Hello,

We run the rescue stations of a group of underground coal mines. After an explosion or a fire we can't send people in until someone has looked. We need a tracked robot with an arm, like those that bomb squads use, but safe in firedamp. We would take ten a year.

It drives in from the fresh-air base, up to 1.3 km away and round many corners, at 2.5 km/h or more. A mission lasts three hours. The floor is mud, water and fallen rock, sloping up to 15 degrees in any direction. Please keep ground pressure below 25 kPa and ground clearance above 120 mm. If it dies in there, we must be able to tow it out.

The arm has to lift 27 kg at full reach and 45 kg close in. It should reach 2 m ahead of the tracks and 3 m up. The jaws should open 180 mm and grip with 200 N. The operator needs to see all round, light the scene, read the gas and talk with survivors.

To fit our cages it may be 850 mm wide over the tracks, 1.7 m long without arm and aerials or booms, and 1.5 m high to the top of the camera. It may weigh 550 kg, and we lift it by a single hook. Our chargers are 24 V.

It must pass as permissible equipment under 30 CFR Part 18. Housings hold 1.03 MPa inside; the main housing's joint is at least 25.4 mm wide, with bolts no more than 152 mm apart.

The builder is a special-machine firm with milling, turning, sheet and plate work, certified welding, printing and a paint shop. It also has suppliers for castings, forgings, mouldings, gears, rubber and electronics.

Regards,
Head of rescue equipment

The designer's answer:

## What the mine asks of each drive

I size with 600 kg, because I don't trust the 550 kg limit yet.

- **Slope.** 15° with 5% rolling drag takes 5,886 × (0.259 + 0.048) = 1,810 N.
- **Skid turn on dry concrete.** At friction 0.7, with 910 mm of track on the ground and 600 mm between tracks, each side needs 0.7 × 5,886 × 0.91 / (4 × 0.6) = 1,560 N.
- **Arm.** Straight out, the grip is 2.55 m from the shoulder, so 27 kg makes 675 N m. The arm's own weight (about 25, 18 and 23 kg by link) adds some 830 N m: 1,500 N m in all.
- **Turret.** With that arm across a 15° slope: 1,500 × sin 15° = 390 N m.

## Choices that shape the machine

| Question | Option | At the brief's limits | Verdict |
|---|---|---|---|
| Mud | Bare tyres | Press with about their air pressure, near 100 kPa | Lost |
| | Tracks on sprockets | A thrown track strands it | Lost |
| | Six driven tyres inside removable belts | 5,886 / (2 × 0.15 × 0.91) = 21.6 kPa, and it still drives without a belt | Chosen |
| 1.3 km link | Radio | Doesn't carry round the corners | Lost |
| | 6 mm copper cable | 47 litres when wound | Lost |
| | 1.9 mm optical fibre, paid out from the robot | 4.7 litres | Chosen |
| Shoulder | Linear actuator | Its lever passes zero within 210° of swing | Lost |
| | Worm wheel on the joint | 0.1 mm of play at radius 85 is 3 mm at the grip | Lost |
| | Worm, then strain wave gear | 1,570 N m in a 202 mm hub | Chosen |

The turret stands at the nose, so that the arm's length counts ahead of the tracks. Batteries and electronics fill one steel enclosure behind it, and the reel hangs at the stern as a counterweight. At full reach the load and arm tip the robot about the front axle with some 1,600 N m; the rest holds it with about 2,400 N m.

## Keeping an explosion inside

The enclosure's tub is 7.94 mm S355. A floor 384 mm wide would see 1.03 × 384² / (2 × 7.94²) = 1,200 MPa. A spine between the batteries halves the span, and the stress falls to 280 MPa. The side walls, 188 mm high, see 290 MPa.

The joint is 47 mm wide at its narrowest, with 22 M10 bolts at most 112 mm apart. The lid is 31.75 mm aluminium inside the flange and 16 mm at the rim. The rim is its most stressed section: 196 N/mm on a lever of 33 mm gives 6 × 196 × 33 / 16² = 152 MPa. At 12.5 mm it would see about 250. The alloy typically yields at 275 MPa, but plate is guaranteed for only 240. In the middle, where the lug is welded on, a strip between the bolts sees up to 6 × (196 × 223 − 1.03 × 190² / 2) / 31.75² = 150 MPa, and welding leaves the alloy about 115. No screw passes the walls; feet outside hold the enclosure to the deck.

Lead-acid batteries give off hydrogen. The charger blows air in low at the rear, it leaves by two flameproof breathers high at the front, and a detector stops charging at 1%.

The motors of shoulder, elbow, wrist and reel each sit in a flameproof box of square tube. Other units outside are explosion-proof, encapsulated or intrinsically safe as bought.

## Torque needed and torque given

| Axis | Needed | Rated / peak | Drive |
|---|---|---|---|
| Wheel, each | 57 N m on the slope, 100 turning on the level, 153 turning uphill | 70 / 140 | 400 W, 70:1 |
| Turret | 390 N m | 400 / 600 | 150 W, 1,782:1 |
| Shoulder | 1,500 N m | 1,570 / 2,390 | 400 W, 2,080:1 |
| Elbow | 772 N m | 790 / 1,140 | 200 W, 2,080:1 |
| Wrist | 390 N m, and up to 480 with 45 kg close in | 580 / 780 | 200 W, 1,560:1 |
| Extension, 203 mm | About 640 N of guide friction, level and full out; raised 25° with 27 kg, over 700, so on its peak | 700 / 1,400 N | 40 W, screw |
| Roll | 26 N m for 27 kg held 100 mm off centre | 30 / 55 | 40 W, 375:1 |
| Pan and tilt | 4 N m | 5 / 11 | 10 W, 375:1 |

The shoulder's motor gives 1.59 N m × 2,080 × 0.6 for the worm × 0.8 for the strain wave gear = 1,590 N m; the gear's own limit of 1,573 N m sets the rating. A crossed roller bearing takes the tilting load.

The upper arm is 76.2 × 50.8 × 6.35 tube. It sees 50 MPa at its welded root and 62 MPa at the M20 cable hole. The turret's hollow spindle, 50 outside and 28 inside, sees 136 MPa at its upper bearing.

**Fingers.** A screw pulls a nut with 3,200 N. Each finger's linkage gets half of it on a 22 mm lever and passes it to 140 mm links: 1,600 × 22 / 140 = 250 N before friction.

**Towing.** A cap with two dogs drives each hub. Turned round, it lets the wheel run free on a bronze bush. The deck's plate runs out into an eye at each end, 64 mm wide. If a track jams on fallen rock, an eye may have to bear the full weight. Pulled straight up or down on a lever of 50 mm, it sees 6 × 5,886 × 50 / (64 × 15.88²) = 109 MPa of a guaranteed 240.

**Reel.** The pack holds 1,500 m. A slip clutch of 3 N m limits the fibre's pull to 27 N when full and 100 N at the core.

## Pieces for ten machines a year

Ten a year pays for no moulds or dies, so stock is cut, bent, turned, milled and welded.

| Family | Material | Process | What it asks of the shape |
|---|---|---|---|
| Hull sides, belly, stern | 5052-H32 | Laser, brake | Flat plates, one bent belly |
| Deck, lid | 6061-T6 | Plasma, drill | The lid's rim is milled after welding |
| Enclosure tub; walls and flange | S355; S235 | Cut, bend, weld | 3 mm of stock on the flange, ground after stress relief |
| Axle housings, hubs | S235 | Turn | Round, with drilled flanges |
| Axles, spindle, worms | 42CrMo4 | Turn, grind | Bearing seats ground |
| Motor boxes, arm tubes | 6061-T6 | Saw, weld, mill | Stock on box seats and flame paths |
| Joint housings, palm, fingers | 6061-T6 | Mill | Pockets with tool radii |
| Inner finger links | 42CrMo4 | Mill | Flat, with the nut's slot |
| Slide guides | Acetal | Mill | Cut to the measured tubes |
| Gasket, wiper, mats, finger linings | NBR | Laser | Flat sheet; the linings are laid hot over the jaw's form |

Motors, reducers, bearings, worm wheels, glands, cameras, lamps, gas monitor, tyres and belts are bought.

## Hoses across the joints

The arm's loom rises through the hollow spindle and runs from box to box in 24 mm hose. At shoulder, elbow and wrist the hose swings out sideways, with slack for the whole range. A coiled cord takes up the extension. The gripper's motor stays behind the roll joint and drives through its hollow centre, so no wire crosses it.

## Putting it together, and getting back in

1. Weld the hull, enclosure, boxes and links, then machine their seats.
2. Fit wheel motors, axle cartridges and wheels; then the belts, over slack tyres, the belly hatches and the deck.
3. Fit enclosure, electronics, batteries and lid.
4. Add the turret, built on the bench, then the arm link by link.
5. Add mast, reel and hoses.

Two belly hatches of 170 × 230 mm let a wheel motor out. The batteries come out under the lid.

## Check against the brief

Before I release the design, the buyer's answer on weight must be known, the reach that tipping allows on each slope worked out, and the wheels' gears and the lid changed as said below. The model below has no lighter hull and enclosure, no such limits of reach and neither of those changes yet.

| Target | Verdict |
|---|---|
| Ten a year | Met: no process needs a mould or die |
| Width 850 mm over tracks | Met: 750 |
| Length 1.7 m | Met: about 1,520 |
| Height 1.5 m | Met: 1,298, and 1,340 at the worst tilt |
| 550 kg | Missed: 550 stays the specified mass, but the groups add up to about 600. Question to the buyer: can hook and cages take 600? If not, 50 kg has to come out of hull and enclosure before release. Whether walls at 290 of 355 MPa leave that much is still to be worked out, and tipping with it: 50 kg half a metre behind the front axle make 245 of the 2,400 N m that hold the robot |
| 27 kg at full reach | To be tested: by calculation the elbow needs 772 N m of its 790, and some 15 more with the jaws nearly shut, which moves the load 50 mm out; the shoulder needs 1,500 of 1,570 |
| 45 kg close in | Met, with the load hanging in the jaws' notches: with the tool level, the wrist needs up to 480 N m. A 150 W motor would give 440, enough only when the tool is dipped 25° or more. So the wrist has the elbow's 200 W motor: 440 × 200 / 150 gives some 580 N m, and its weight costs the elbow about 2 N m |
| 2 m ahead, 3 m up | Met: 2.44 and 3.33 |
| Jaws 180 mm, 200 N | Opening met: 203. Force to be tested: 250 N before friction |
| 25 kPa, 120 mm | Met: 21.6 on average, and 140 |
| Mud, water, fallen rock | Deck and hatches are bedded in sealant, and the stern glands are watertight; how deep it wades and what step it climbs are to be tested |
| 15° slopes | Driving straight met: 57 of 70 N m. Turning uphill at friction 0.7 missed: (905 + 1,510) × 0.19 / 3 = 153 N m a wheel, over the peak of 140; it needs gears of about 80:1, for 160 at 2.7 km/h. Turret to be tested: 390 of 400, on estimated weights. With 27 kg at full reach downhill it is close to tipping: to be tested. Sideways downhill it tips about the track's middle: 1,360 N m against 1,230 at most. With the tilt sensor on its board, the controller is to bring arm and tracks gently to a halt short of tipping, whatever the jaws hold, and still let the arm draw in. That isn't in the model yet; how it senses the load, and how much reach that leaves on each slope, has to be worked out |
| 2.5 km/h | Met: 257°/s on radius 190 is 3.1 |
| 1.3 km | Met: 1,500 m |
| Three hours | To be tested: 2,640 Wh, 80% used, allows 700 W on average, and less at so fast a discharge. Climbing 15° at 2.5 km/h takes 1,260 W at the tracks, so the share of slopes has to be worked out |
| Towing | The wheels run free once six caps are turned by hand. A line on one of the deck's eyes holds the robot before the caps free it from its brakes. By calculation each eye bears the full weight of 5,886 N; a pull on both is to be tested |
| Single hook | Lug fitted; how level it hangs is to be tested |
| 24 V | Met: strings of two 12 V batteries |
| Sight, light, gas, speech | Met: pan and tilt camera, lamps, gas monitor, speaker with microphone |
| Part 18 | Joint width and bolt spacing met; 1.03 MPa to be tested, first at the lid's rim, which by calculation sees 152 MPa of a guaranteed 240, and beside the weld of the lid's lug. There up to 150 MPa meets about 115: before release the lid must get thicker there, or the weld leave its middle |

These weak spots stay open:

- The pressure walls cause most of the excess weight.
- Every skid turn on dry concrete draws on the wheel motors' peak torque; how long they bear it has to be worked out.
- On the last 130 m or so of fibre the reel motor lags at full speed, and the fibre pulls through the clutch; its maker must confirm the 100 N.
- Elbow, wrist and camera head can reach other links; only the controller can keep them apart, and its limits must still be set.
- The slide's end play depends on fitting its guides to each sleeve, and is to be measured.

design.py (build123d, millimetres) builds the pieces and their assembly, and ends with product, the parts list, where each made piece names the folder of its shop programs. Its other words: bodies: what moves as one, the first standing still; joins: how the copies of a body hold; joints: a tree, each at 0 in the pose drawn; stops: copies that meet at the end of a range; loops: pins that close a linkage; couples: gears, screws, belts and cables; rolls: how it runs on the floor; cables: drawn only; order: each copy with the way it comes from, and how far; show: about six seconds of the product at work; along: threaded on before the wire is fixed; yearly: how many are made in a year; spec: the ratings, loads, sizes and flows of such a product; drives: what moves each axis; tools: tool points with their payload. Part 1 of 6:

FILE: design.py
"""Six-wheel tracked mine rescue robot with a turret arm, a camera mast and a fibre reel."""

import math
from collections import defaultdict
from functools import cache
from itertools import product as combine

from build123d import *


X, Y, Z = Vector(1, 0, 0), Vector(0, 1, 0), Vector(0, 0, 1)
sin = lambda angle: math.sin(math.radians(angle))
cos = lambda angle: math.cos(math.radians(angle))
tan = lambda angle: math.tan(math.radians(angle))

# Stock plate, and screws: pitch, clearance hole, head, counterbore
plate_3, plate_5, plate_6, plate_8, plate_10, plate_13, plate_16, plate_19, plate_25, plate_32, plate_51 = 3.04, 4.76, 6.35, 7.94, 9.53, 12.7, 15.88, 19.05, 25.4, 31.75, 50.8
pitch = {3: 0.5, 4: 0.7, 5: 0.8, 6: 1, 8: 1.25, 10: 1.5, 12: 1.75, 14: 2, 16: 1.5, 20: 1.5, 24: 1.5, 32: 1.5}
clearance = {3: 3.4, 4: 4.5, 5: 5.5, 6: 6.6, 8: 9, 10: 11, 12: 13.5, 14: 15.5}
head_d = {3: 5.5, 4: 7, 5: 8.5, 6: 10, 8: 13, 10: 16, 12: 18, 14: 21}
counterbore = {4: 8, 5: 9.5, 6: 11, 8: 14.5, 10: 17.5}
lead_in, shaft_grip, bore_grip = 0.5, 0.02, 0.03  # seats of taper roller bearings are m5 and N7
ball_shaft_grip, ball_bore_grip = 0.01, 0.02  # and so are those of the smaller ball bearings
pin_grip, pin_play = 0.03, 0.03  # holes that grip a dowel are reamed under size, those that slip on it over size
gland_m, gland_bore, big_gland_m, big_gland_bore = 20, 14, 32, 24
facing = 0.2  # what is taken off plate to finish a flame path
weld_stock, flange_stock = 2, 3  # left on seats and flame paths until they are welded in: in aluminium, and on the enclosure's flange


def ring(d, count, z=0, start=0, centre=(0, 0)):
    """Points on a bolt circle."""
    return [(centre[0] + d / 2 * cos(start + 360 * k / count), centre[1] + d / 2 * sin(start + 360 * k / count), z) for k in range(count)]


def grid(xs, ys, zs):
    """Points at every combination of the given coordinates."""
    return list(combine(*(v if isinstance(v, (list, tuple)) else [v] for v in (xs, ys, zs))))


def both(half, middle=0):
    return middle - half, middle + half


def spread(first, last, count):
    return [first + (last - first) * k / (count - 1) for k in range(count)]


def moved(points, way, by):
    return [tuple(Vector(p) + way * by) for p in points]


def level(points, z):
    return [(p[0], p[1], z) for p in points]


turret_angle, upper_angle, fore_angle, roll_angle, link_angle, extended = -15, 124, 4.5, -25, 50, 20

# Wheels and tracks; z of a wheel station runs outward from the hull's middle
axle_pitch, axle_z, track_y, track_width = 455, 210, 300, 150
tyre_r, rim_r, bead_r, tread_lugs = 190, 112, 102, 14
belt_thickness, cleat_width, belt_rib, guides, first_guide = 13, 40, (4, 2.5), 37, 24
guide_neck, guide_wide, guide_tip, guide_high, rivet_y, rivet_d = 28, 52, 22, 78, 60, 5
burr_d, burr_thick = 18, 2  # the washer under each rivet, sunk in its cleat
guide_section = [(-track_width / 2, guide_high), (-track_width / 2, 0), (track_width / 2, 0), (track_width / 2, guide_high)]
hull_half = 205
hull_inner = hull_half - plate_13
housing_flange, inner_bearing, outer_bearing, snout_end = 217, 209, 277, 305
hub_back, hub_face, hub_nose, cap_end = 308, 330, 335, 353
wheel_bolts = ring(101.6, 4, hub_face, 10)  # four on 4 inch, as on 8 inch rims
housing_bolts = ring(100, 4, housing_flange, 45)
hull_bore, housing_end, wheel_motor_screws = 70, 195, ring(100, 2, hull_half)
dogs, dog_d = ring(47, 2, hub_nose, 90), 8
axle_key, cap_key = (25, 8, 32, 175), (26, 8, 26, hub_nose + 13.5)  # DIN 6885: shaft, width, length, middle
cup_seat, cone_seat = 62 - bore_grip, 35 + shaft_grip
hub_journal = 29.9  # it runs in the hub's bush, whose bore closes when it is pressed in
axle_housing_profile = [(cup_seat, housing_end, 0.5), (hull_bore - 0.3, housing_end, 0.5), (hull_bore - 0.3, hull_half), (124, hull_half, 1), (124, housing_flange, 1), (80, housing_flange), (80, snout_end, 1),
                        (cup_seat, snout_end, 1), (cup_seat, outer_bearing), (57, outer_bearing), (57, inner_bearing + 18), (cup_seat, inner_bearing + 18)]
axle_profile = [(0, 155), (24.96, 155, 1), (24.96, 196), (35, 196, 1), (35, inner_bearing), (cone_seat, inner_bearing + 1), (cone_seat, outer_bearing + 18), (45, outer_bearing + 18, 1), (45, hub_back, 0.5), (hub_journal, hub_back),
                (hub_journal, hub_nose + 0.2, 0.3), (25.96, hub_nose + 0.2), (25.96, cap_end - 0.5, 0.5), (0, cap_end - 0.5)]
axle_thread = dict(d=35, pitch=1.5, start=196, end=inner_bearing)  # for a KM7 locknut
hub_profile = [(33.96, hub_back, 0.5), (60, hub_back, 1), (60, hub_face - 12), (128, hub_face - 12, 1), (128, hub_face, 1), (62, hub_face), (62, hub_nose, 0.5), (33.96, hub_nose, 0.5)]
lock_cap_profile = [(26, hub_nose + 0.2, 0.3), (62, hub_nose + 0.2, 0.5), (62, cap_end, 2), (26, cap_end, 0.5)]

# Hull
ground_clearance, deck_z, deck_half, nose_x = 140, 350, 212, 600
hull_top = deck_z - plate_16
belly_section = [(-500 - 134 * cos(60), ground_clearance + 134 * sin(60)), (-500, ground_clearance), (nose_x - 90, ground_clearance), (nose_x, ground_clearance + 90), (nose_x, hull_top)]
belly_radius, stern_slope, stern_top = 10, 30, hull_top - 12
stern_length = (stern_top - belly_section[0][1]) / sin(stern_slope)
stern_x = belly_section[0][0] + stern_length * cos(stern_slope)
drain, drain_way = (belly_section[1][0] - 32 * cos(60), 0, ground_clearance + 32 * sin(60)), Vector(-sin(60), 0, -cos(60))
cross_rails, cross_rail_screws = (stern_x + plate_13 / 2, nose_x - plate_6 - plate_13 / 2), spread(-135, 135, 4)
side_screws = spread(-405, 540, 10)
deck_screws = grid(side_screws, both(hull_half - plate_13 / 2), deck_z) + grid(cross_rails, cross_rail_screws, deck_z)
belly_hatches, belly_opening, hatch_lap = both(axle_pitch / 2), (170, 230), 22  # between the axles, to change a wheel motor
belly_screws = [p for p in grid(spread(*both(belly_opening[0] / 2 + 12), 3), spread(*both(belly_opening[1] / 2 + 12), 3), 0) if p[:2] != (0, 0)]
deck_rear = stern_x + hull_half - deck_half
tow_eye_d, tow_eye_half, tow_eyes = 30, 32, [(nose_x + 32, -75, deck_z), (deck_rear - 50, -150, deck_z)]  # clear of lamp and camera, and of the stern's cables
deck_gland = (352, -150, deck_z)
turret_lead, junction, junction_size = (365, 165, deck_z), (-228, 0, hull_top), (170, 150, 64)
junction_screws = grid(both(junction_size[0] / 2 - 10), both(junction_size[1] / 2 + 9), 8)
junction_ports = {"right feed": (-1, -22, 40, 36), "left feed": (-1, 22, 40, 36), "mast": (1, 0, 16, 18), "turret": (1, 34, 16, 16), "lamp": (1, -22, 44, 14),
                  **{f"{hand} {place} wheel": (end, side * y, z, 20) for hand, side in (("right", -1), ("left", 1))
                     for place, end, y, z in (("rear", -1, 55, 44), ("middle", 1, 60, 46), ("front", 1, 60, 20))}}  # end, y, depth and diameter of each gland
# A wedge on the stern plate lets both drive cables in level with their glands on the junction box
wedge_half, wedge_toe, stern_gland_y, stern_gland_z, stern_window = 76.2, 6, 38, hull_top - junction_ports["right feed"][2], (20, 88, 32)  # a window's ends from the toe, and its width
wedge_start = (stern_gland_z - plate_51 / 2 - belly_section[0][1] - plate_6 * cos(stern_slope)) / sin(stern_slope)  # along the plate
wedge_x = belly_section[0][0] + wedge_start * cos(stern_slope) - plate_6 * sin(stern_slope) - wedge_toe
nose_inlet = (-429, 168, deck_z)  # for the intrinsically safe cable to the nose
nose_fittings = grid(nose_x, [-150, 0, 150], 296)  # lamp, drive camera, speaker with microphone

# Main enclosure
case_rear, case_front, case_half, lid_rear, lid_front, lid_half, lid_top = -390, 310, 200, -425, 360, 245, 610
lid_rim = 16  # milled out of the lid's plate
flange_top = lid_top - lid_rim
flange_bottom = flange_top - plate_51 + flange_stock
lid_bottom = lid_top - plate_32  # inside the flange
floor_z, tub_radius, case_inner = deck_z + plate_8, 15, case_half - plate_8
case_opening = (case_rear + plate_13, case_front - plate_13), both(case_inner)
tub_section = [(-case_half, flange_bottom), (-case_half, deck_z), (case_half, deck_z), (case_half, flange_bottom)]
lid_columns, lid_rows = spread(lid_rear + 22, lid_front - 22, 8), spread(22 - lid_half, lid_half - 22, 5)
lid_bolts = [p for p in grid(lid_columns, lid_rows, lid_top) if abs(p[1]) > case_half or not case_rear < p[0] < case_front]
# Eight of the bolt holes go through the flange, outside the walls, for the screws that hold it while it is milled
flange_clamps = grid(lid_columns[::7], lid_rows[1::2], 0), grid(lid_columns[1::5], lid_rows[::4], 0)
lug_x, lug_width, lug_high, lug_eye, rest_pad_size = -24, 76, 132, 36, (24, 60, plate_6)
test_plug, plug_boss_profile = (-40, -case_half, 515), [(gland_m, 0), (44, 0), (44, 14, 1.5), (gland_m, 14)]
control_lead, fibre_lead, camera_lead, nose_lead = ((case_rear, y, z) for y, z in ((-110, 525), (98, 520), (100, 458), (nose_inlet[1], 440)))
drive_glands, reel_gland = grid(case_rear, both(160), 500), (case_rear, -70, 480)
flank_z = 567
arm_gland = (lid_front, deck_gland[1], flank_z)
stop_button, charge_socket, *breathers = grid([-244, -138, 179, 279], lid_half, flank_z)  # on the left flank, between the lid's bolts
isolator, purge_inlet = (case_rear, 124, 411), (case_rear, 20, 400)  # the isolator's shaft; air comes in low at the rear, and leaves by the breathers high at the front
isolator_swing, isolator_square, isolator_rotor, isolator_shaft_d, isolator_bush_top = 90, 8, (20, 14), 12, 18
isolator_d, isolator_high, isolator_studs, isolator_screws = 52, 50, grid(26, both(14), 40), grid(0, both(31), 3)
foot_half, foot_reach = 110, {"rear": 44, "front": 60}  # the screws stand clear of the flange
case_screws = {"rear": grid(case_rear - foot_reach["rear"], spread(-90, 90, 4), deck_z + plate_10), "front": grid(case_front + foot_reach["front"], spread(-90, 90, 4), deck_z + plate_10)}
battery_size, battery_gap, battery_play, battery_mat = (254, 175, 185), 13.5, 0.3, (480, 120, 10)  # group 34
battery_pad, pad_squeezed = (130, 120, 10), 7  # foam at both ends of each string; without it, the bay takes cases of the full 260
battery_pitch, battery_top = battery_size[0] + battery_play, floor_z + battery_mat[2] + battery_size[2]
bay_length = battery_pitch + battery_size[0] + 2 * pad_squeezed
bank_x = case_opening[0][1] - bay_length / 2
battery_places = grid(both(battery_pitch / 2, bank_x), both((battery_size[1] + battery_gap) / 2), floor_z + battery_mat[2])
partition_x, partition_high, spine_top = bank_x - bay_length / 2, 150, battery_top - 0.5
clamp_screws = grid(spread(*both(150, bank_x), 3), 0, battery_top + plate_6)
battery_posts, post_d = both(95), 17
link_half = battery_pitch / 2 - battery_posts[1]
link_screws = grid(both(link_half + 14), 12, 6)
panel_x, panel_half, panel_radius, panel_holes = -285, 177, 8, (398, 432, 465, 502, 550)
panel_section = [(panel_x - 60, floor_z), (panel_x, floor_z), (panel_x, lid_bottom - 4)]
panel_screws = grid(panel_x - 45, both(164), floor_z + plate_6)
board_size, board_place, board_stand = (140, 90, 1.6), (-92, 522), 10
board_sockets = {"supply": (46, -34), "contactor": (20, -34), "lamps": (-18, -34), "stop": (-46, 34), "link": (-20, 34), "bus": (-44, -34), "reel": (20, 34)}
board_holes = grid(spread(*both(board_size[0] / 2 - 5), 3), both(board_size[1] / 2 - 5), board_size[2])
modules = {"Wheel amplifier": (150, 90, 42), "Arm amplifier": (150, 90, 36), "Contactor": (64, 50, 58), "Main fuse": (70, 30, 30), "Control fuse": (54, 18, 22), "Converter": (70, 50, 22), "Fibre transceiver": (110, 70, 24),
           "Safety barrier": (110, 40, 36), "Spooling controller": (110, 70, 24), "Intercom module": (64, 26, 18), "Hydrogen detector": (44, 30, 20)}
module_places = [("Wheel amplifier", 1, -92, 425), ("Wheel amplifier", 1, 92, 425), ("Arm amplifier", 1, -92, 526), ("Arm amplifier", 1, 92, 526), ("Contactor", -1, -62, 448),
                 ("Main fuse", -1, 52, 390), ("Control fuse", -1, -132, 384), ("Converter", -1, -135, 430), ("Fibre transceiver", -1, 76, 535), ("Safety barrier", -1, 100, 470),
                 ("Intercom module", -1, 56, 430), ("Hydrogen detector", -1, 154, 552)]  # side, y, z
module_foot = 3

# Turret; x and y from its axis
turret_x, gear_case_top, gear_case_x, gear_case_half, gear_floor = 518, 440, (-98, 74), 90, 382
foot_length, foot_width = 208, 220
seat_top, foot_top = gear_case_top + plate_25, gear_case_top + 2 * plate_25
column_d, column_bottom, column_floor, shoulder_foot_top = 145, 505, 525, 634
column_top = shoulder_foot_top - 2 * plate_16
lower_cone, upper_cone, turret_worm_z = 354, seat_top - 20, 402
turret_gear = dict(module=2.5, teeth=44, starts=2, width=22, worm_d=30, worm_length=50)
turret_worm_x = -(turret_gear["module"] * turret_gear["teeth"] + turret_gear["worm_d"]) / 2
turret_bolts = grid([-36, 56], both(78), foot_top)
turret_dowels, turret_dowel_d = grid(10, both(78), foot_top), 10  # they line up both bearings and the seal
column_stop, foot_stop, stop_pin_d, turret_swing = (-61, 0, column_bottom), (66, 0, foot_top), 12, 170
foot_screws = [p for p in grid([-92, 0, 92], [-95, 0, 95], foot_top) if p[:2] != (0, 0)]
worm_cap_screws, turret_motor_axis, turret_motor_length = grid(both(21), both(31), 0), 42, 150
spindle_bolts, column_bolts = ring(68, 6, column_floor), ring(124, 6, column_top + plate_16, 30)
spindle_key, turret_worm_key = (50, 14, 63, turret_worm_z + 8), (16, 5, 28, 106)
spindle_d, turret_cup_seat, journal_d, journal_seat = 50 + shaft_grip, 80 - bore_grip, 20 + ball_shaft_grip, 42 - ball_bore_grip
spindle_profile = [(28, 340, 1), (50, 340, 1), (50, lower_cone), (spindle_d, lower_cone + 1), (spindle_d, seat_top), (62, seat_top), (62, 477), (90, 477, 1), (90, column_bottom, 1), (39.95, column_bottom), (39.95, column_bottom + 6, 0.5), (28, column_bottom + 6, 1)]
spindle_thread = dict(d=50, pitch=1.5, start=340, end=lower_cone)  # for a KM10 locknut
column_profile = [(40, column_bottom, 0.5), (column_d, column_bottom, 1.5), (column_d, column_top, 0.5), (104, column_top, 1), (104, column_floor), (40, column_floor, 1)]
column_gland, mast_lead, column_screw = (-column_d / 2, 0, 580), (0, column_d / 2, 560), (0, -column_d / 2, 515)
turret_worm_profile = [(0, -90), (journal_d, -90, 0.5), (journal_d, -78), (23, -78), (23, -25), (35, -25, 1), (35, 25, 1), (23, 25), (23, 78), (journal_d, 78), (journal_d, 90, 0.5), (15.97, 90), (15.97, 122, 0.5), (0, 122)]
wheel_hub_end = lower_cone + 20 - turret_worm_z + 0.4  # short of the lower cone, so that the locknut sets the bearings
turret_wheel_profile = [(50.1, wheel_hub_end, 0.5), (72, wheel_hub_end, 6), (72, -11), (117.5, -11), (117.5, 11), (72, 11), (72, upper_cone - turret_worm_z, 6), (50.1, upper_cone - turret_worm_z, 0.5)]
base_x, base_y, base_corner = (-74, 66), (-74, 86), 10
base_screws = grid(both(50), [-58, 74], shoulder_foot_top)

# Motor box; z is the joint's axis, from the pad's face toward the hub, and x runs toward the head flange
box_side, box_wall, box_head, box_tail, shoulder_box_tail, reel_box_tail, box_flange = 101.6, 7.94, 40, -160, -174, -190, 150
pad_d, pad_bore, pad_high, box_offset = 70, 24, 26, 19
box_z, box_inner = -pad_high - box_side / 2, box_side - 2 * box_wall
box_gear = dict(module=1.5, teeth=26, starts=2, width=14, worm_d=18, worm_length=28)
worm_offset = (box_gear["module"] * box_gear["teeth"] + box_gear["worm_d"]) / 2
gland_offset, cover_thick = 30, plate_13 - facing
cover_bolts = [p for p in grid([-62, 0, 62], [-62, 0, 62], 0) if p[:2] != (0, 0)]
pad_screws = ring(52, 4, 0, 45)
motor_face, motor_side, motor_pilot, motor_screws = -52, 60, 50, ring(70, 4, 0, 45)  # a 60 frame
worm_back, worm_pin_z, worm_journal, worm_bore, race_width, wheel_pin_z = -37, -29.5, 25, 22, 7, -12
gear_half, gear_end, gear_pocket, bush_seat, adjuster_m, adjuster_pitch = motor_side / 2, 44, (24, 17), 20, 24, 2
gear_case_outline = [(motor_face, -5), (-36, -5, 8), (-36, -23), (28, -23), (28, 12, 8), (gear_end, 12), (gear_end, 45), (-38, 45, 8), (-38, worm_offset + gear_half), (motor_face, worm_offset + gear_half)]
punch_d = 5  # the holes through which both cross pins are driven in, and out again
terminal_x, terminal_size, terminal_wall, terminal_lid = -20, (114, 82, 26), 21, plate_10 - facing
terminal_screws, terminal_hole, terminal_strip = grid([-46, 0, 46], both(31), 0), (24, -10), 9.5
earth_screw = (-16, -terminal_size[1] / 2, terminal_size[2] / 2)
input_key, input_end = (14, 5, 28, 29.5), 45
wheel_face, bush_top, end_play, support_thick = box_gear["width"] / 2, 6, 0.1, 1.5  # the flame bush takes the shaft's thrust: from a hardened washer in the wheel, and from the collar
worm_tip_d = 8 + ball_shaft_grip
worm_profile = [(0, -20.5), (7.8, -20.5), (7.8, -21.5), (8, -21.5), (8, worm_back), (14, worm_back, 0.5), (14, -14), (21, -14, 0.5), (21, 14, 0.5), (12, 14), (12, worm_journal), (worm_tip_d, worm_journal), (worm_tip_d, worm_journal + 6.5, 0.3), (0, worm_journal + 6.5)]
worm_wheel_profile = [(14, 0.5 - gear_pocket[1], 0.5), (28, 0.5 - gear_pocket[1], 0.5), (28, -wheel_face), (43.5, -wheel_face), (43.5, wheel_face), (bush_seat + 0.2, wheel_face),
                      (bush_seat + 0.2, wheel_face - support_thick), (14, wheel_face - support_thick, 0.5)]
flame_bush_profile = [(14.03, box_z + wheel_face + end_play, 0.3), (bush_seat + 0.05, box_z + wheel_face + end_play, 0.5), (bush_seat + 0.05, box_z + gear_half), (pad_bore - 0.4, box_z + gear_half),
                      (pad_bore - 0.4, -pad_high), (pad_bore + 0.06, -pad_high + 1), (pad_bore + 0.06, 0), (29.95, 0), (29.95, bush_top, 0.5), (14.03, bush_top, 0.3)]
input_shaft_profile = [(0, box_z - 29), (13.97, box_z - 29, 0.5), (13.97, bush_top + end_play), (20, bush_top + end_play, 0.3), (20, 12, 0.3), (13.97, 12), (13.97, input_end, 0.5), (0, input_end)]

# Arm; a hub's z runs from its floor toward the reducer's output
shoulder_z, upper_length, elbow_offset, fore_length = 738, 880, 128, 620
arm_deep, arm_wide, arm_wall, neck, neck_half = 76.2, 50.8, 6.35, 90, 44
elbow_box_angle, wrist_box_angle = 73, 21
wrist_neck, neck_high, hub_floor = 110, 80, 10
wave_hub, wave_ring, flex_wall = (40, 12, 46), (22, 40), 1.5  # a wave generator's hub: diameter, start and end; where its bearing lies
spline_start, reducer_start, reducer_flange, reducer_pilot, output_pilot = 21, 20, 16, 4, 32
# The shoulder's strain wave gear set, size 58, and its crossed roller bearing RU124
shoulder_hub = dict(d=172, floor_y=86, flange=195, pilot=156, flex=148, boss=(92.8, 46, 5.8), flex_face=89, case_bolts=ring(175, 16, 0, 11.25), flex_bolts=ring(70, 8), bolts=ring(48, 6, 0, 30))
spline_face, hub_flange_d, hub_flange_end, hub_wall, hub_lip = spline_start + 20, 202, 70, 100, 4
shoulder_bearing, bearing_seat, bearing_shoulder = (80, 165, 22), 116, 132
bearing_face, bearing_inner_screws, bearing_outer_screws = bearing_seat + shoulder_bearing[2], ring(97, 10), ring(148, 10, 0, 90)
plate_bolts = [p for p in shoulder_hub["case_bolts"] if abs(p[0]) < 20]  # the four that a key reaches past the motor box
spline_bolts = [p for p in shoulder_hub["case_bolts"] if p not in plate_bolts]
# The strain wave units of elbow and wrist, sizes 45 and 40, each with its own output bearing
elbow_hub = dict(d=184, floor_y=-52, flange=180, body=148, pilot=124, flex=114, face=reducer_start + 74, case_bolts=ring(164, 12, 0, 15), bolts=ring(82, 8, 0, 22.5), m=12, ear=55)
wrist_hub = dict(d=164, floor_y=-52, flange=160, body=127, pilot=110, flex=102, face=reducer_start + 66.5, case_bolts=ring(144, 10), bolts=ring(68, 8, 0, 22.5), m=10, ear=46)
pedestal_half, cap_face, ear_z, ear_r, root_end = 58, 148, 150, 39, 130
cap_screws, ear_dowels, ear_dowel_d = level(bearing_outer_screws[1::5], cap_face), ring(62, 6, ear_z), 8
cap_start, cap_bore = bearing_seat + hub_lip + 0.2, shoulder_bearing[1] + 0.1
shoulder_cap_profile = [(cap_bore, cap_start, 0.5), (shoulder_hub["d"], cap_start, 0.3), (shoulder_hub["d"], cap_face, 1.5), (96, cap_face, 0.5), (96, bearing_face + 1.5, 0.5), (bearing_shoulder, bearing_face + 1.5),
                        (bearing_shoulder, bearing_face), (cap_bore, bearing_face)]
bronze_ring_profile = [(76.4, bearing_face + 2, 0.5), (96.1, bearing_face + 2, 0.5), (96.1, cap_face + 1.5, 0.5), (76.4, cap_face + 1.5, 0.5)]
flex_face, flex_pilot, hub_seat = shoulder_hub["flex_face"], shoulder_hub["boss"][1] - 0.05, shoulder_bearing[0] - 0.05
output_hub_profile = [(0, flex_face - 5), (flex_pilot, flex_face - 5, 0.5), (flex_pilot, flex_face), (92, flex_face, 0.5), (92, flex_face + 3), (112, flex_face + 3, 1), (112, bearing_seat, 1), (hub_seat, bearing_seat),
                      (hub_seat, bearing_face, 0.5), (76, bearing_face), (76, ear_z, 0.5), (0, ear_z)]
knuckle_root, knuckle_screw_x, knuckle_end = 80, 94, 106
root_half, spigot_end, spigot_half = arm_deep / 2 + 5, root_end + 42, (arm_deep / 2 - arm_wall - 0.15, arm_wide / 2 - arm_wall - 2.1)
root_screw_x, rest_pin_x, upper_inlet_x, upper_outlet_x = 116, 152, 186, 664
upper_plug = (upper_outlet_x - 46, -arm_wide / 2, 8)
rest_pin_profile = [(0, -plate_6), (12, -plate_6, 0.5), (12, 0), (16, 0), (16, 66, 1), (0, 66)]

# Wrist; x from the pitch axis along the tool
stroke, sleeve_start, sleeve_end, sleeve_wall, slide_side, slide_wall, guide_length = 203, 124, 482, 6.35, 76.2, 4.76, 30
slide_start, slide_end = sleeve_start + 4 + extended, 534 + extended
nose_back = slide_end + plate_10
nose_face, roll_bearing_x, roll_face, palm_back, palm_front = (nose_back + x for x in (plate_19, 6, 21, 57, 129))
nose_size, rod_z, rod_d = (104, 132), 80, 16
grip_camera, grip_camera_lead = (nose_face, 72, 22), (slide_end - 36, slide_side / 2, 22)
nose_screws = grid(nose_face, both(38), both(55))
top_start, top_end, top_z, can_z, can_end = 149, 396, box_side, 104, 483
top_wall_end, nut_stop, bulkhead, bulkhead_pitch = top_end + plate_13, 238, 10, 24
top_cover_screws = grid(both(38), 60, plate_13) + grid(both(58), -30, plate_13)
top_flange = both(66), (-box_side / 2, 70)
loom_hole, loom_hole_d = (160, 26), 12
joint_size, joint_screws = (50, 30), grid(both(15), 0, 0)  # every splice outside a flameproof box lies in resin
top_joint, slide_joint = (290, box_side / 2, 120), (nose_back - 234, slide_side / 2, 0)  # on the left wall of each tube
slide_notch = loom_hole[0] + extended - slide_start + 10  # for the cord, when the slide is in
collar_screws = grid(sleeve_end - 11, both(25), -box_side / 2), grid(sleeve_end - 11, box_side / 2, both(25))
guide_fit, guide_play, wiper_thick = 0.1, 0.2, 3  # on the tube that holds a guide, and on the one that runs on it
collar_side = box_side - 2 * sleeve_wall - guide_play
slide_screws = grid(slide_start + guide_length / 2, both(11), collar_side / 2)
hatch_x, hatch_size = 304, (170, 80)
hatch_screws = grid([-76, 0, 76], both(31), 0)
hatch_glands = [(-38, -10, plate_10), (52, 10, plate_10)]
can_profile = [(78, 0, 0.5), (90, 0, 0.5), (90, can_end - top_wall_end, 2), (0, can_end - top_wall_end), (0, nut_stop + stroke + 30 - top_wall_end), (78, nut_stop + stroke + 30 - top_wall_end)]
arm_camera_z = 16
push_start, push_end, rod_end_start = nut_stop + extended + 20, nose_back - 44, nose_back - 56
rod_end_profile = [(0, 0), (26, 0, 1), (26, nose_back - rod_end_start, 0.5), (0, nose_back - rod_end_start)]
push_tube_profile = [(11, 0), (rod_d, 0, 1), (rod_d, push_end - push_start, 1), (11, push_end - push_start)]
push_threads = [dict(d=rod_d, pitch=1.5, start=0, end=14), dict(d=rod_d, pitch=1.5, start=push_end - push_start, end=push_end - push_start - 14)]
servo_d, servo_length, servo_nose = 62, 48, 14  # hollow-shaft gearmotor
roll_length, roll_pins, roll_pin_d = 96, ring(24, 4, 0, 45), 6
roll_bearing, inner_screws, outer_screws = (35, 95, roll_face - roll_bearing_x), ring(45, 8), ring(83, 8, 0, 22.5)  # crossed roller bearing RU66
servo_screws, servo_bolts, small_motor_screws = ring(54, 4, 0, 45), ring(32, 4), ring(32, 4, 0, 45)
adapter_profile = [(20, 0, 0.5), (servo_d, 0, 0.5), (servo_d, 8, 0.5), (20, 8, 0.5)]
roll_hub_profile = [(13, -5, 0.5), (roll_bearing[0] - 0.03, -5, 0.5), (roll_bearing[0] - 0.03, 0), (57, 0), (57, 1.5), (70, 1.5, 1.5), (70, palm_back - roll_face, 3), (22.2, palm_back - roll_face),
                    (22.2, palm_back - roll_face + 3, 0.5), (13, palm_back - roll_face + 3, 0.5)]
rail_x, rail_size = 388, (152, 64, 30)
rail_screws = grid(both(38, rail_x), 0, -box_side / 2)
cradle_x, cradle_floor, cradle_y = (146, 362), -32, -119
cradle_section = [(cradle_y, 26), (cradle_y, cradle_floor), (-box_side / 2, cradle_floor), (-box_side / 2, 46)]
cradle_screws, meter_screws = grid([170, 340], -box_side / 2 - plate_3, 37), grid([190, 320], (cradle_y - box_side / 2) / 2, cradle_floor)
guard_x, guard_screws = (137, 346), grid([157, 202, 317], cradle_y - plate_5, 17)
hoop_screws = grid(cradle_x[1] + plate_5, (cradle_y - box_side / 2) / 2, [28, 58])
meter_top, meter_plug_z = 70, -2
latch_screws = grid(250, -box_side / 2, [95, 125])

# Gripper; x as at the wrist, and the fingers open along z
opening, link_length, link_width, palm_thick, pivot_d, finger_thick, finger_tip = 203, 140, 22, 40, 8, 15, palm_front + 205
inner_pivot, outer_pivot, lining = (palm_back + 38, 33), (palm_back + 17, 61), 3
link_reach = (link_length * cos(link_angle), link_length * sin(link_angle))
shut_angle = math.degrees(math.asin((link_reach[1] - opening / 2) / link_length))
nut_pin_z, nut_pin_d, nut_span, nut_half, overtravel = 11, 6, (-20, 8), 16.3, 1.5  # the nut can go on past the shut fingers
lever = inner_pivot[1] - nut_pin_z
lever_angle = -90 - (link_angle + shut_angle) / 2
grip_stroke = 2 * lever * tan((link_angle - shut_angle) / 2)
nut_x, thrust_x = inner_pivot[0] + grip_stroke / 2, palm_front - 16
palm_screws, palm_sink = grid(palm_front, both(11), both(24.5)), 22
grip_motor_face = nose_back - roll_length - 8
grip_thread = dict(d=12, pitch=1.75, start=thrust_x, end=thrust_x - 52)
grip_screw_profile = [(0, grip_motor_face - 16), (7.97, grip_motor_face - 16, 0.5), (7.97, grip_motor_face), (12, grip_motor_face, 0.3), (12, thrust_x, 0.4), (7.96, thrust_x), (7.96, thrust_x + 6.5, 0.3), (0, thrust_x + 6.5)]
notch_x, notch_deep, jaw_radius = finger_tip - 77, 20, 8
jaw_line = [(inner_pivot[0] + link_reach[0] + 14, 0), (notch_x - 25, 0), (notch_x, notch_deep), (notch_x + 27, 0), (finger_tip - 2, 0)]
jaw_line = [(x, z + opening / 2 + lining) for x, z in jaw_line]

# Mast, in the turret's frame
shelf_x, shelf_y, shelf_top, riser_x = (-244, -66), (-72, 60), 681, base_x[0]
shelf_notch = (-87, shoulder_hub["floor_y"] - hub_flange_end - 2)  # for the shoulder's flange
bracket_x, bracket_y, mast_arm_x, mast_arm_z = (-227, -151), 31, (-372, -151), 708
mast_bolts = grid([-210, -170], bracket_y, [727, 762])
mast_x, mast_y, mast_side, mast_top, mast_cap = -298, 150, 88.9, 903, 12
mast_screw, mast_joint = (mast_side / 2, 0, 782), (0, mast_side / 2, 737)
mast_arm_y = bracket_y + 2 * plate_16
table_z = mast_top + servo_nose
slip_ring_length = 80
upright_x, upright_y, upright_top, tilt_z = -60, -37, 1142, 1102  # from the pan axis
upright_bottom = table_z + plate_10
upright_gland, upright_inlet = (-16, slide_side / 2, 945), (slide_side / 2, 20, 962)
upright_swivel = 25  # the lower elbow of the tilt's hose points so far above level
upright_cap_screws = grid(0, both(slide_side / 2), upright_top - 4)
tilt_face = slide_side / 2 - slide_wall + servo_nose  # from the upright's middle
cage_side, cage_wall, cage_x, cage_y, cage_bottom = 118, 8, (8, 134), 58, 78  # from the tilt axis
tilt_section = [(tilt_face + 55, cage_bottom), (tilt_face, cage_bottom), (tilt_face, -30)]
cage_screws = grid([32, 72], tilt_face + 38, cage_bottom - plate_6)
cage_bolts = grid(both(42), -42, plate_10)
camera_screws, lamp_screws = ring(60, 4, 0, 45), grid([48, 72], tilt_face, 0)

# Reel; a frame at the drum's axis, with y as in the vehicle
reel_x, reel_z, reel_box_angle, reel_mid_y, tie_length, drum_tie_length = -700, 803, 62, 31, 152.5, 174.5
reel_near_y, reel_far_y = reel_mid_y - tie_length, reel_mid_y + plate_13 + drum_tie_length
drum_r, drum_core, drum_start, drum_length = 118, 60, 27, 148  # along the axis from the pad; wound to 226, in crossing layers, it holds 1,530 m
cover_size, cover_centre, cover_r, cover_wall, cover_deep = (195, 352), (16, -10), 26, 5, 57.6
gasket_thick, gasket_squeeze = 3, 0.2
cover_face = reel_near_y - plate_6 - gasket_thick * (1 - gasket_squeeze) - cover_deep
cover_screws = grid([-31, 42], cover_face, 144) + [(88, cover_face, 65), (-28, cover_face, 4)] + grid([-26, 92], cover_face, -168)
near_ties, far_ties = [(-65, 0, 62), (-28, 0, 108), (96, 0, -70)], [(-66, 0, -116), (20, 0, -140)]
reel_housing_gland, sensor_lead, reel_controller = (88, reel_near_y, -125), (52, reel_near_y, -78), (20, reel_near_y - plate_6, 60)
bridge_x, bridge_z = (-118, -42), 130
bridge_screws = grid([-104, -56], 0, bridge_z - plate_16 / 2)
reel_bracket_screws = grid([-636 - reel_x, -604 - reel_x], reel_mid_y + plate_13, [655 - reel_z, 688 - reel_z])
reel_foot_z, reel_bracket_top = (547, 640), 702
reel_bracket_outline = [*((lid_rear - plate_13, z) for z in reel_foot_z), (-500, reel_bracket_top), (-650, reel_bracket_top), (-650, 640), (-504, 640, 10), (-532, 580), (-470, 530)]
reel_top_screws = grid(both(11, -528), both(14, reel_mid_y - plate_51 / 2), reel_bracket_top)
reel_bracket_bolts = grid(lid_rear - plate_13, both(40, reel_mid_y - plate_51 / 2), [560, 585])
rear_camera, rear_camera_back = (-492, reel_mid_y, 606), (-52, 72, -96)  # its screw, and from there to the middle of its back
drum_screws, drum_boss, drum_end, fibre_slot = ring(50, 4, 0, 45), 38, reel_far_y - reel_mid_y + 12, (8, 40, 152)  # the slot's width, length and middle
clutch_start, clutch_end = drum_start - plate_3 - 4, 62
drum_profile = [(0, clutch_end + 1), (drum_boss, clutch_end + 1), (drum_boss, drum_start, 0.5), (drum_core, drum_start, 0.5), (drum_core, drum_start + drum_length, 0.5), (drum_boss, drum_start + drum_length),
                (drum_boss, drum_start + drum_length + 5, 0.5), (28, drum_start + drum_length + 5), (28, reel_far_y - reel_mid_y, 1), (journal_d, reel_far_y - reel_mid_y), (journal_d, drum_end, 0.5), (0, drum_end)]
rotary_joint_screws = ring(56, 3)
keeper, traverse = (130, 0, 36), (-12, 0, 136)
traverse_travel, carriage_half, traverse_motor = 70, 6, (-30, -12)
trumpet_bend, trumpet_flare, trumpet_throat, trumpet_head, trumpet_spigot = 30, 45, 10, (32, 10), (18, 16)  # ceramic eyes bend the fibre on R30, and pass its plug
wind_eye, wind_angle = (26, 26), 50  # the level wind's pair of eyes from its rail, and their slope
boom_y, post_angle, post_length, eye_offset, boom_angle, boom_d, boom_bend = reel_mid_y + drum_start + drum_length / 2, 136, 96, 42, 196, 22, 48
post_foot = (-84, boom_y, bridge_z)
eye_thick, guide_straight, guide_tail, flex_length, boom_tube_d, boom_length = 30, 34, 36, 115, 28, 375
boom_cap_profile = [(boom_tube_d - 0.1, 0, 0.5), (50, 0, 4), (50, 34, 6), (trumpet_head[0] - 0.1, 34, 0.5), (trumpet_head[0] - 0.1, 34 - trumpet_head[1]), (trumpet_spigot[0] + 1, 34 - trumpet_head[1]),
                    (trumpet_spigot[0] + 1, 20), (boom_tube_d - 0.1, 20)]
boom_cap_screw = (25, 0, 12)
keeper_profile = [(0, 0), (18, 0, 0.5), (18, drum_tie_length - 2.5, 3), (0, drum_tie_length - 2.5)]
lanyard_d, lanyard_sag, ferrule_length = 3, (-935, boom_y, 938), 14
fibre_end, fibre_droop, fibre_plug_length = (-1366, boom_y, 912), 107, 36
fibre_plug_profile = [(2, 0), (5, 0), (7, 16), (9, 16), (9, 26), (6, 26), (6, fibre_plug_length), (0, fibre_plug_length), (0, 4), (2, 4)]


# ---------------------------------------------------------------- features

def drilled(points, way):
    """Places on a face that looks along way."""
    return Locations(*(Plane(tuple(p), z_dir=way) for p in points))


def holes(points, way, d, depth):
    with drilled(points, way):
        Cylinder(d / 2, depth, align=(Align.CENTER, Align.CENTER, Align.MAX), mode=Mode.SUBTRACT)


def bosses(points, way, d, height):
    with drilled(points, way):
        Cylinder(d / 2, height, align=(Align.CENTER, Align.CENTER, Align.MIN))


def cones(points, way, d, depth):
    with drilled(points, way):
        Cone(d / 2 - depth, d / 2, depth, align=(Align.CENTER, Align.CENTER, Align.MAX), mode=Mode.SUBTRACT)


def seats(points, way, d, depth):
    """Bores with a lead-in."""
    holes(points, way, d, depth)
    cones(points, way, d + 2 * lead_in, lead_in)


def tapped(points, way, m, depth):
    """Blind threads, drilled three pitches deeper."""
    holes(points, way, m, depth)
    holes(points, way, round(m - pitch[m] + 0.001, 1), depth + 3 * pitch[m])


def counterbored(points, way, m, depth, sink):
    holes(points, way, clearance[m], depth)
    holes(points, way, counterbore[m], sink)


def countersunk(points, way, m, depth):
    """For ISO 10642 heads."""
    holes(points, way, clearance[m], depth)
    cones(points, way, 2.24 * m, 0.62 * m)


def block(xs, ys, zs, mode=Mode.ADD):
    with Locations((min(xs), min(ys), min(zs))):
        Box(*(max(v) - min(v) for v in (xs, ys, zs)), align=Align.MIN, mode=mode)


def chamfered(profile):
    """The corners (radius, z) of a turned profile that is given as (diameter, z, chamfer)."""
    corners, result = [Vector(p[0] / 2, p[1]) for p in profile], []
    for k, (p, corner) in enumerate(zip(profile, corners)):
        result += [corner + (corners[i % len(corners)] - corner).normalized() * p[2] for i in (k - 1, k + 1)] if len(p) > 2 else [corner]
    return [(v.X, v.Y) for v in result]


def half_section(profile):
    return Face(Wire.make_polygon([(r, 0, z) for r, z in chamfered(profile)]))


def outline(corners):
    """A face through corners (u, v) or (u, v, radius)."""
    face = Face(Wire.make_polygon([p[:2] for p in corners]))
    for u, v, radius in (p for p in corners if len(p) > 2):
        face = face.fillet_2d(radius, [min(face.vertices(), key=lambda w: math.dist((w.X, w.Y), (u, v)))])
    return face if face.normal_at().Z > 0 else -face


def oblong(us, vs, radius=0):
    return outline([(u, v, radius) if radius else (u, v) for u, v in ((us[0], vs[0]), (us[1], vs[0]), (us[1], vs[1]), (us[0], vs[1]))])


def tube_section(width, height, wall, radius=None):
    radius = radius or wall + 2
    return Face(oblong(both(width / 2), both(height / 2), radius).outer_wire(), [oblong(both(width / 2 - wall), both(height / 2 - wall), radius - wall).outer_wire()])


def sheet_section(line, thickness, radius):
    """The section of a bent sheet that lies to the left of line."""
    ways = [(Vector(b) - Vector(a)).normalized() for a, b in zip(line, line[1:])]
    under, over = [], []
    for k, point in enumerate(line):
        a, b = ways[max(k - 1, 0)], ways[min(k, len(ways) - 1)]
        top = Vector(point) + Z.cross(a + b) * thickness / (1 + a.dot(b))
        radii = [(radius + thickness,), (radius,)][::1 if a.cross(b).Z > 0 else -1] if 0 < k < len(ways) else [(), ()]
        under.append((*point, *radii[0]))
        over.append((top.X, top.Y, *radii[1]))
    return outline(under + over[::-1])


def side_plane(y):
    """A sketch plane of x and z at y; it is extruded toward -y."""
    return Plane.XZ.offset(-y)


def key_height(width):
    return {5: 5, 6: 6, 8: 7, 14: 9}[width]


def keyseat_depth(width):
    return {5: 3, 6: 3.5, 8: 4, 14: 5.5}[width]


def keyway_top(key):
    return key[0] / 2 - keyseat_depth(key[1]) + key_height(key[1]) + 0.3


def keyseat(key):
    """A DIN 6885 seat on the +x side of a shaft along z."""
    shaft, width, length, middle = key
    with BuildSketch(Plane((shaft / 2 - keyseat_depth(width), 0, middle), x_dir=Z, z_dir=X)) as seat:
        SlotOverall(length, width)
    extrude(seat.sketch, width, dir=X, mode=Mode.SUBTRACT)


def keyway(key, zs):
    block((0, keyway_top(key)), both(key[1] / 2), zs, Mode.SUBTRACT)


worm_play, wheel_play = 0.2, 0.1


def worm_pitch(gear):
    return math.pi * gear["module"]


def worm_lead(gear):
    return worm_pitch(gear) * gear["starts"]


def worm_ratio(gear):
    return gear["teeth"] / gear["starts"]


def groove_width(gear, r):
    return worm_pitch(gear) / 2 + worm_play + 2 * (r - gear["worm_d"] / 2) * tan(20)


def cut_worm(gear):
    """Right-handed threads about z = 0, with a groove on the +x side there."""
    lead, root, top = worm_lead(gear), gear["worm_d"] / 2 - 1.25 * gear["module"], gear["worm_d"] / 2 + 1.2 * gear["module"]
    groove = Face(Wire.make_polygon([(r, 0, side * groove_width(gear, r) / 2) for r, side in ((root, -1), (top, -1), (top, 1), (root, 1))]))
    turn = Solid.sweep(groove, Wire([Edge.make_helix(lead, lead, root)]), is_frenet=True)
    pitches = math.ceil(gear["worm_length"] / 2 / worm_pitch(gear) + 0.5)
    for k in range(1 - pitches - gear["starts"], pitches):
        add(turn.moved(Pos(0, 0, k * worm_pitch(gear))), mode=Mode.SUBTRACT)


def tooth_gap(gear):
    """The room that a worm's thread sweeps out of its wheel, on the wheel's +x side."""
    m, worm_r, wheel_r = gear["module"], gear["worm_d"] / 2, gear["module"] * gear["teeth"] / 2
    centres = worm_r + wheel_r

    def flank(r, z, root, side):
        angles = []
        for x in spread(root, r, 40):
            thread = side * (worm_pitch(gear) / 4 + wheel_play / 2 + (worm_r - math.hypot(centres - x, z)) * tan(20)) + worm_lead(gear) * math.atan2(z, centres - x) / math.tau
            angles += [side * (math.atan2(y, x) - (y - thread) / wheel_r) for y in both(math.sqrt(abs(r * r - x * x)))]
        return r * math.cos(max(angles)), side * r * math.sin(max(angles)), z

    sections = []
    for z in spread(*both(gear["width"] / 2 + 0.1), 7):
        root = centres - math.sqrt((worm_r + 1.25 * m) ** 2 - z * z)
        left, right = ([flank(r, z, root, side) for r in spread(root + 0.1 * m, wheel_r + 1.7 * m, 5)] for side in (-1, 1))
        sections.append(Wire([Edge.make_spline(left), Edge.make_line(left[-1], right[-1]), Edge.make_spline(right[::-1]), Edge.make_line(right[0], left[0])]))
    return Solid.make_loft(sections)


def throated(gear, profile):
    """A worm wheel about z, with a tooth on +x."""
    m, count = gear["module"], gear["teeth"]
    revolve(half_section(profile), Axis.Z)
    Torus((m * count + gear["worm_d"]) / 2, gear["worm_d"] / 2 - m, mode=Mode.SUBTRACT)
    with PolarLocations(0, count, 180 / count):
        add(tooth_gap(gear), mode=Mode.SUBTRACT)


def turned(profile):
    """A piece that is only turned."""
    with BuildPart() as piece:
        revolve(half_section(profile), Axis.Z)
    return piece.part


def sleeve(bore, d, start, end):
    return [(bore, start), (d, start), (d, end), (bore, end)]


# ---------------------------------------------------------------- running gear and hull

def make_axle_housing():
    with BuildPart() as housing:
        revolve(half_section(axle_housing_profile), Axis.Z)
        holes(housing_bolts, Z, clearance[8], housing_flange - hull_half)
    return housing.part


def make_axle():
    with BuildPart() as axle:
        revolve(half_section(axle_profile), Axis.Z)
        keyseat(axle_key)
        keyseat(cap_key)
        tapped([(0, 0, cap_end - 0.5)], Z, 8, 18)
    return axle.part

def make_wheel_hub():
    with BuildPart() as hub:
        revolve(half_section(hub_profile), Axis.Z)
        holes(wheel_bolts, Z, 12, 12)
        holes(dogs, Z, dog_d + 0.1, 14)
    return hub.part


def make_lockout_cap():
    """Put on with its dogs outward, it lets the wheel run free for towing."""
    with BuildPart() as cap:
        revolve(half_section(lock_cap_profile), Axis.Z)
        keyway(cap_key, (hub_nose, cap_end))
        holes(dogs, -Z, dog_d - pin_grip, 12.2)
    return cap.part


def make_track_guide():
    """A U over the tyre: its two leaves keep the belt on."""
    with BuildPart() as guide:
        extrude(Plane.YZ * sheet_section(guide_section, plate_3, plate_3), guide_wide / 2, both=True)
        half = [(guide_neck / 2, 0), (guide_neck / 2, 12), (guide_wide / 2, 30, 15), (guide_wide / 2, 48, 15), (guide_tip / 2, guide_high, 3)]
        extrude(Plane.XZ * outline(half + [(-p[0], *p[1:]) for p in half[::-1]]), track_width, both=True, mode=Mode.INTERSECT)
        holes(grid(0, both(rivet_y), 0), -Z, rivet_d + 0.2, plate_3)
    return guide.part


def make_hull_side():
    with BuildPart() as side:
        bend = belly_radius + plate_6
        extrude(Plane.XZ * outline([belly_section[0], *((*p, bend) for p in belly_section[1:-1]), belly_section[-1], (stern_x, hull_top), (stern_x, stern_top)]), plate_13 / 2, both=True)
        for x in (-axle_pitch, 0, axle_pitch):
            holes([(x, plate_13 / 2, axle_z)], Y, hull_bore, plate_13)
            holes([(x + u, plate_13 / 2, axle_z + v) for u, v, _ in housing_bolts], Y, clearance[8], plate_13)
            for way in (-Y, Y):
                countersunk([way * plate_13 / 2 + Vector(x + u, 0, axle_z + v) for u, v, _ in wheel_motor_screws], way, 6, plate_13)
        tapped(grid(side_screws, 0, hull_top), Z, 6, 16)
    return side.part


def make_cross_rail():
    with BuildPart() as rail:
        block(both(plate_13 / 2), both(hull_inner), (hull_top - plate_25, hull_top))
        tapped(grid(0, cross_rail_screws, hull_top), Z, 6, 16)
    return rail.part


def make_belly():
    with BuildPart() as belly:
        extrude(Plane.XZ * sheet_section(belly_section, plate_6, belly_radius), hull_inner, both=True)
        for point, m in zip(nose_fittings, (gland_m, 24, gland_m)):
            holes([point], X, m, plate_6)
        holes([drain], drain_way, gland_m, plate_6)
        for middle in belly_hatches:
            extrude(Plane.XY.offset(ground_clearance) * oblong(both(belly_opening[0] / 2, middle), both(belly_opening[1] / 2), 15), plate_6, mode=Mode.SUBTRACT)
            countersunk([(middle + x, y, ground_clearance) for x, y, _ in belly_screws], -Z, 5, plate_6)
    return belly.part


def make_belly_hatch():
    """It lies inside, bedded in sealant, and comes out edgewise through its own opening."""
    with BuildPart() as hatch:
        extrude(oblong(*(both(size / 2 + hatch_lap) for size in belly_opening), 12), plate_6)
        holes(belly_screws, -Z, 5, plate_6)
    return hatch.part


def make_stern_plate():
    with BuildPart() as stern:
        extrude(oblong((0, stern_length), both(hull_half)), plate_6)
        for y in both(stern_gland_y):
            extrude(oblong([wedge_start + along for along in stern_window[:2]], both(stern_window[2] / 2, y), 12), plate_6, mode=Mode.SUBTRACT)
    return stern.part


def make_gland_block():
    """x runs forward from the face that the glands are screwed into."""
    half, length = plate_51 / 2, wedge_toe + plate_51 / tan(stern_slope)
    with BuildPart() as wedge:
        extrude(Plane.XZ * outline([(0, -half), (wedge_toe, -half), (length, half), (0, half)]), wedge_half, both=True)
        holes(grid(0, both(stern_gland_y), 0), -X, big_gland_m, 16)
        holes(grid(0, both(stern_gland_y), 0), -X, big_gland_m - pitch[big_gland_m], length)
    return wedge.part


def deck_outline():
    """The plate runs out into a towing eye at each end."""
    def eye(root, place, way):
        end, first, last = place[0] + way * tow_eye_half, place[1] - way * tow_eye_half, place[1] + way * tow_eye_half
        return [(root, first, 10), (end, first, 28), (end, last, 28), (root, last, 10)]

    return outline([(deck_rear, -deck_half, 4), (nose_x, -deck_half, 4), *eye(nose_x, tow_eyes[0], 1), (nose_x, deck_half, 4), (deck_rear, deck_half, 4), *eye(deck_rear, tow_eyes[1], -1)])


def make_deck():
    """It is bedded in sealant all round, and so is the turret case on it."""
    with BuildPart() as deck:
        extrude(Plane.XY.offset(hull_top) * deck_outline(), plate_16)
        holes(tow_eyes, Z, tow_eye_d, plate_16)
        holes([(turret_x, 0, deck_z)], Z, 78, plate_16)
        countersunk(deck_screws, Z, 6, plate_16)
        holes([(turret_x + x, y, deck_z) for x, y, _ in turret_bolts], Z, 12, plate_16)
        holes(level(case_screws["rear"] + case_screws["front"], deck_z), Z, 8, plate_16)
        holes([deck_gland, turret_lead, nose_inlet], Z, gland_m, plate_16)
        holes([(junction[0] + u, v, deck_z) for u, v, _ in junction_screws], Z, 6, plate_16)
    return deck.part


# ---------------------------------------------------------------- main enclosure

def tub_outline(inset, top):
    half, floor, radius = case_half - inset, deck_z + inset, tub_radius + plate_8 - inset
    return outline([(-half, top), (-half, floor, radius), (half, floor, radius), (half, top)])


def make_tub():
    """The enclosure holds 1.03 MPa (150 psi), and no screw passes its walls."""
    with BuildPart() as tub:
        extrude(Plane.YZ.offset(case_rear + plate_13) * sheet_section(tub_section, plate_8, tub_radius), case_front - case_rear - 2 * plate_13, dir=X)
        holes([test_plug], -Y, gland_m + 2, plate_8)
    return tub.part


def make_plug_boss():
    return turned(plug_boss_profile)


def make_front_wall():
    with BuildPart() as wall:
        extrude(Plane.YZ * tub_outline(0, flange_bottom), plate_13, dir=X)
    return wall.part


def make_rear_wall():
    with BuildPart() as wall:
        add(make_front_wall())
        holes([(0, *p[1:]) for p in (reel_gland, control_lead, fibre_lead, camera_lead, nose_lead, isolator, purge_inlet)], -X, gland_m, plate_13)
        holes([(0, *p[1:]) for p in drive_glands], -X, big_gland_m, plate_13)
    return wall.part


def case_foot(end, wall, way):
    with BuildPart() as foot:
        extrude(Plane.XY.offset(deck_z) * oblong(sorted((wall, wall + way * (foot_reach[end] + 15))), both(foot_half)), plate_10)
        holes(case_screws[end], Z, clearance[8], plate_10)
    return foot.part


def make_rear_foot():
    return case_foot("rear", case_rear, -1)


def make_front_foot():
    return case_foot("front", case_front, 1)


def make_case_flange():
    """Its top, milled and ground after welding and stress relief, is the flame path."""
    with BuildPart() as flange:
        with BuildSketch(Plane.XY.offset(flange_bottom)):
            add(oblong((lid_rear, lid_front), both(lid_half), 3))
            add(oblong(*case_opening, 6), mode=Mode.SUBTRACT)
        extrude(amount=flange_top - flange_bottom)
        tapped(level(lid_bolts, flange_top), Z, 10, 20)
        holes(level(flange_clamps[0] + flange_clamps[1], flange_top), Z, 10 - pitch[10], plate_51)
        tapped([(lid_rear, y, z) for _, y, z in reel_bracket_bolts], -X, 8, 15)
        for points, way, wall in (([arm_gland], X, lid_front - case_opening[0][1]), ([stop_button, charge_socket, *breathers], Y, lid_half - case_inner)):
            holes(points, way, gland_m, 15)
            holes(points, way, gland_m - pitch[gland_m], wall)
    return flange.part


def make_lid():
    """Thick inside the flange; its rim, milled after welding, is the flame path."""
    with BuildPart() as lid:
        extrude(Plane.XY.offset(flange_top) * oblong((lid_rear, lid_front), both(lid_half), 3), lid_top - flange_top)
        extrude(Plane.XY.offset(lid_bottom) * oblong(*((low + 2, high - 2) for low, high in case_opening), 8), flange_top - lid_bottom)
        holes(lid_bolts, Z, clearance[10], lid_rim)
    return lid.part


def make_lifting_lug():
    with BuildPart() as lug:
        half = [(lug_width / 2 + 20, 0), (lug_width / 2 + 20, 14), (lug_width / 2, 44, 20), (lug_width / 2, lug_high, 8)]
        extrude(Plane.YZ * outline(half + [(-p[0], *p[1:]) for p in half[::-1]]), plate_19 / 2, both=True)
        holes([(plate_19 / 2, 0, lug_high - lug_width / 2)], X, lug_eye, plate_19)
    return lug.part


def make_rest_pad():
    """The upper arm stows on it."""
    with BuildPart() as pad:
        with BuildSketch():
            RectangleRounded(*rest_pad_size[:2], 3)
        extrude(amount=rest_pad_size[2])
    return pad.part


def make_battery_mat():
    """Two lift the batteries clear of the floor's weld beads, and two pack them against the spine."""
    with BuildPart() as mat:
        with BuildSketch():
            RectangleRounded(*battery_mat[:2], 10)
        extrude(amount=battery_mat[2])
    return mat.part


def make_battery_pad():
    """It takes up the scatter of the batteries' cases and of the welded bay."""
    with BuildPart() as pad:
        with BuildSketch():
            RectangleRounded(*battery_pad[:2], 10)
        extrude(amount=battery_pad[2])
    return pad.part


def make_battery_clamp():
    with BuildPart() as clamp:
        extrude(Plane.XY.offset(clamp_screws[0][2] - plate_6) * oblong((clamp_screws[0][0] - 60, clamp_screws[-1][0] + 60), both(35), 6), plate_6)
        holes(clamp_screws, Z, clearance[6], plate_6)
    return clamp.part


def make_battery_stop():
    """A partition that stiffens the floor and walls, and keeps the batteries off the amplifiers."""
    with BuildPart() as partition:
        extrude(Plane.YZ.offset(partition_x) * tub_outline(plate_8, floor_z + partition_high), plate_8, dir=-X)
    return partition.part
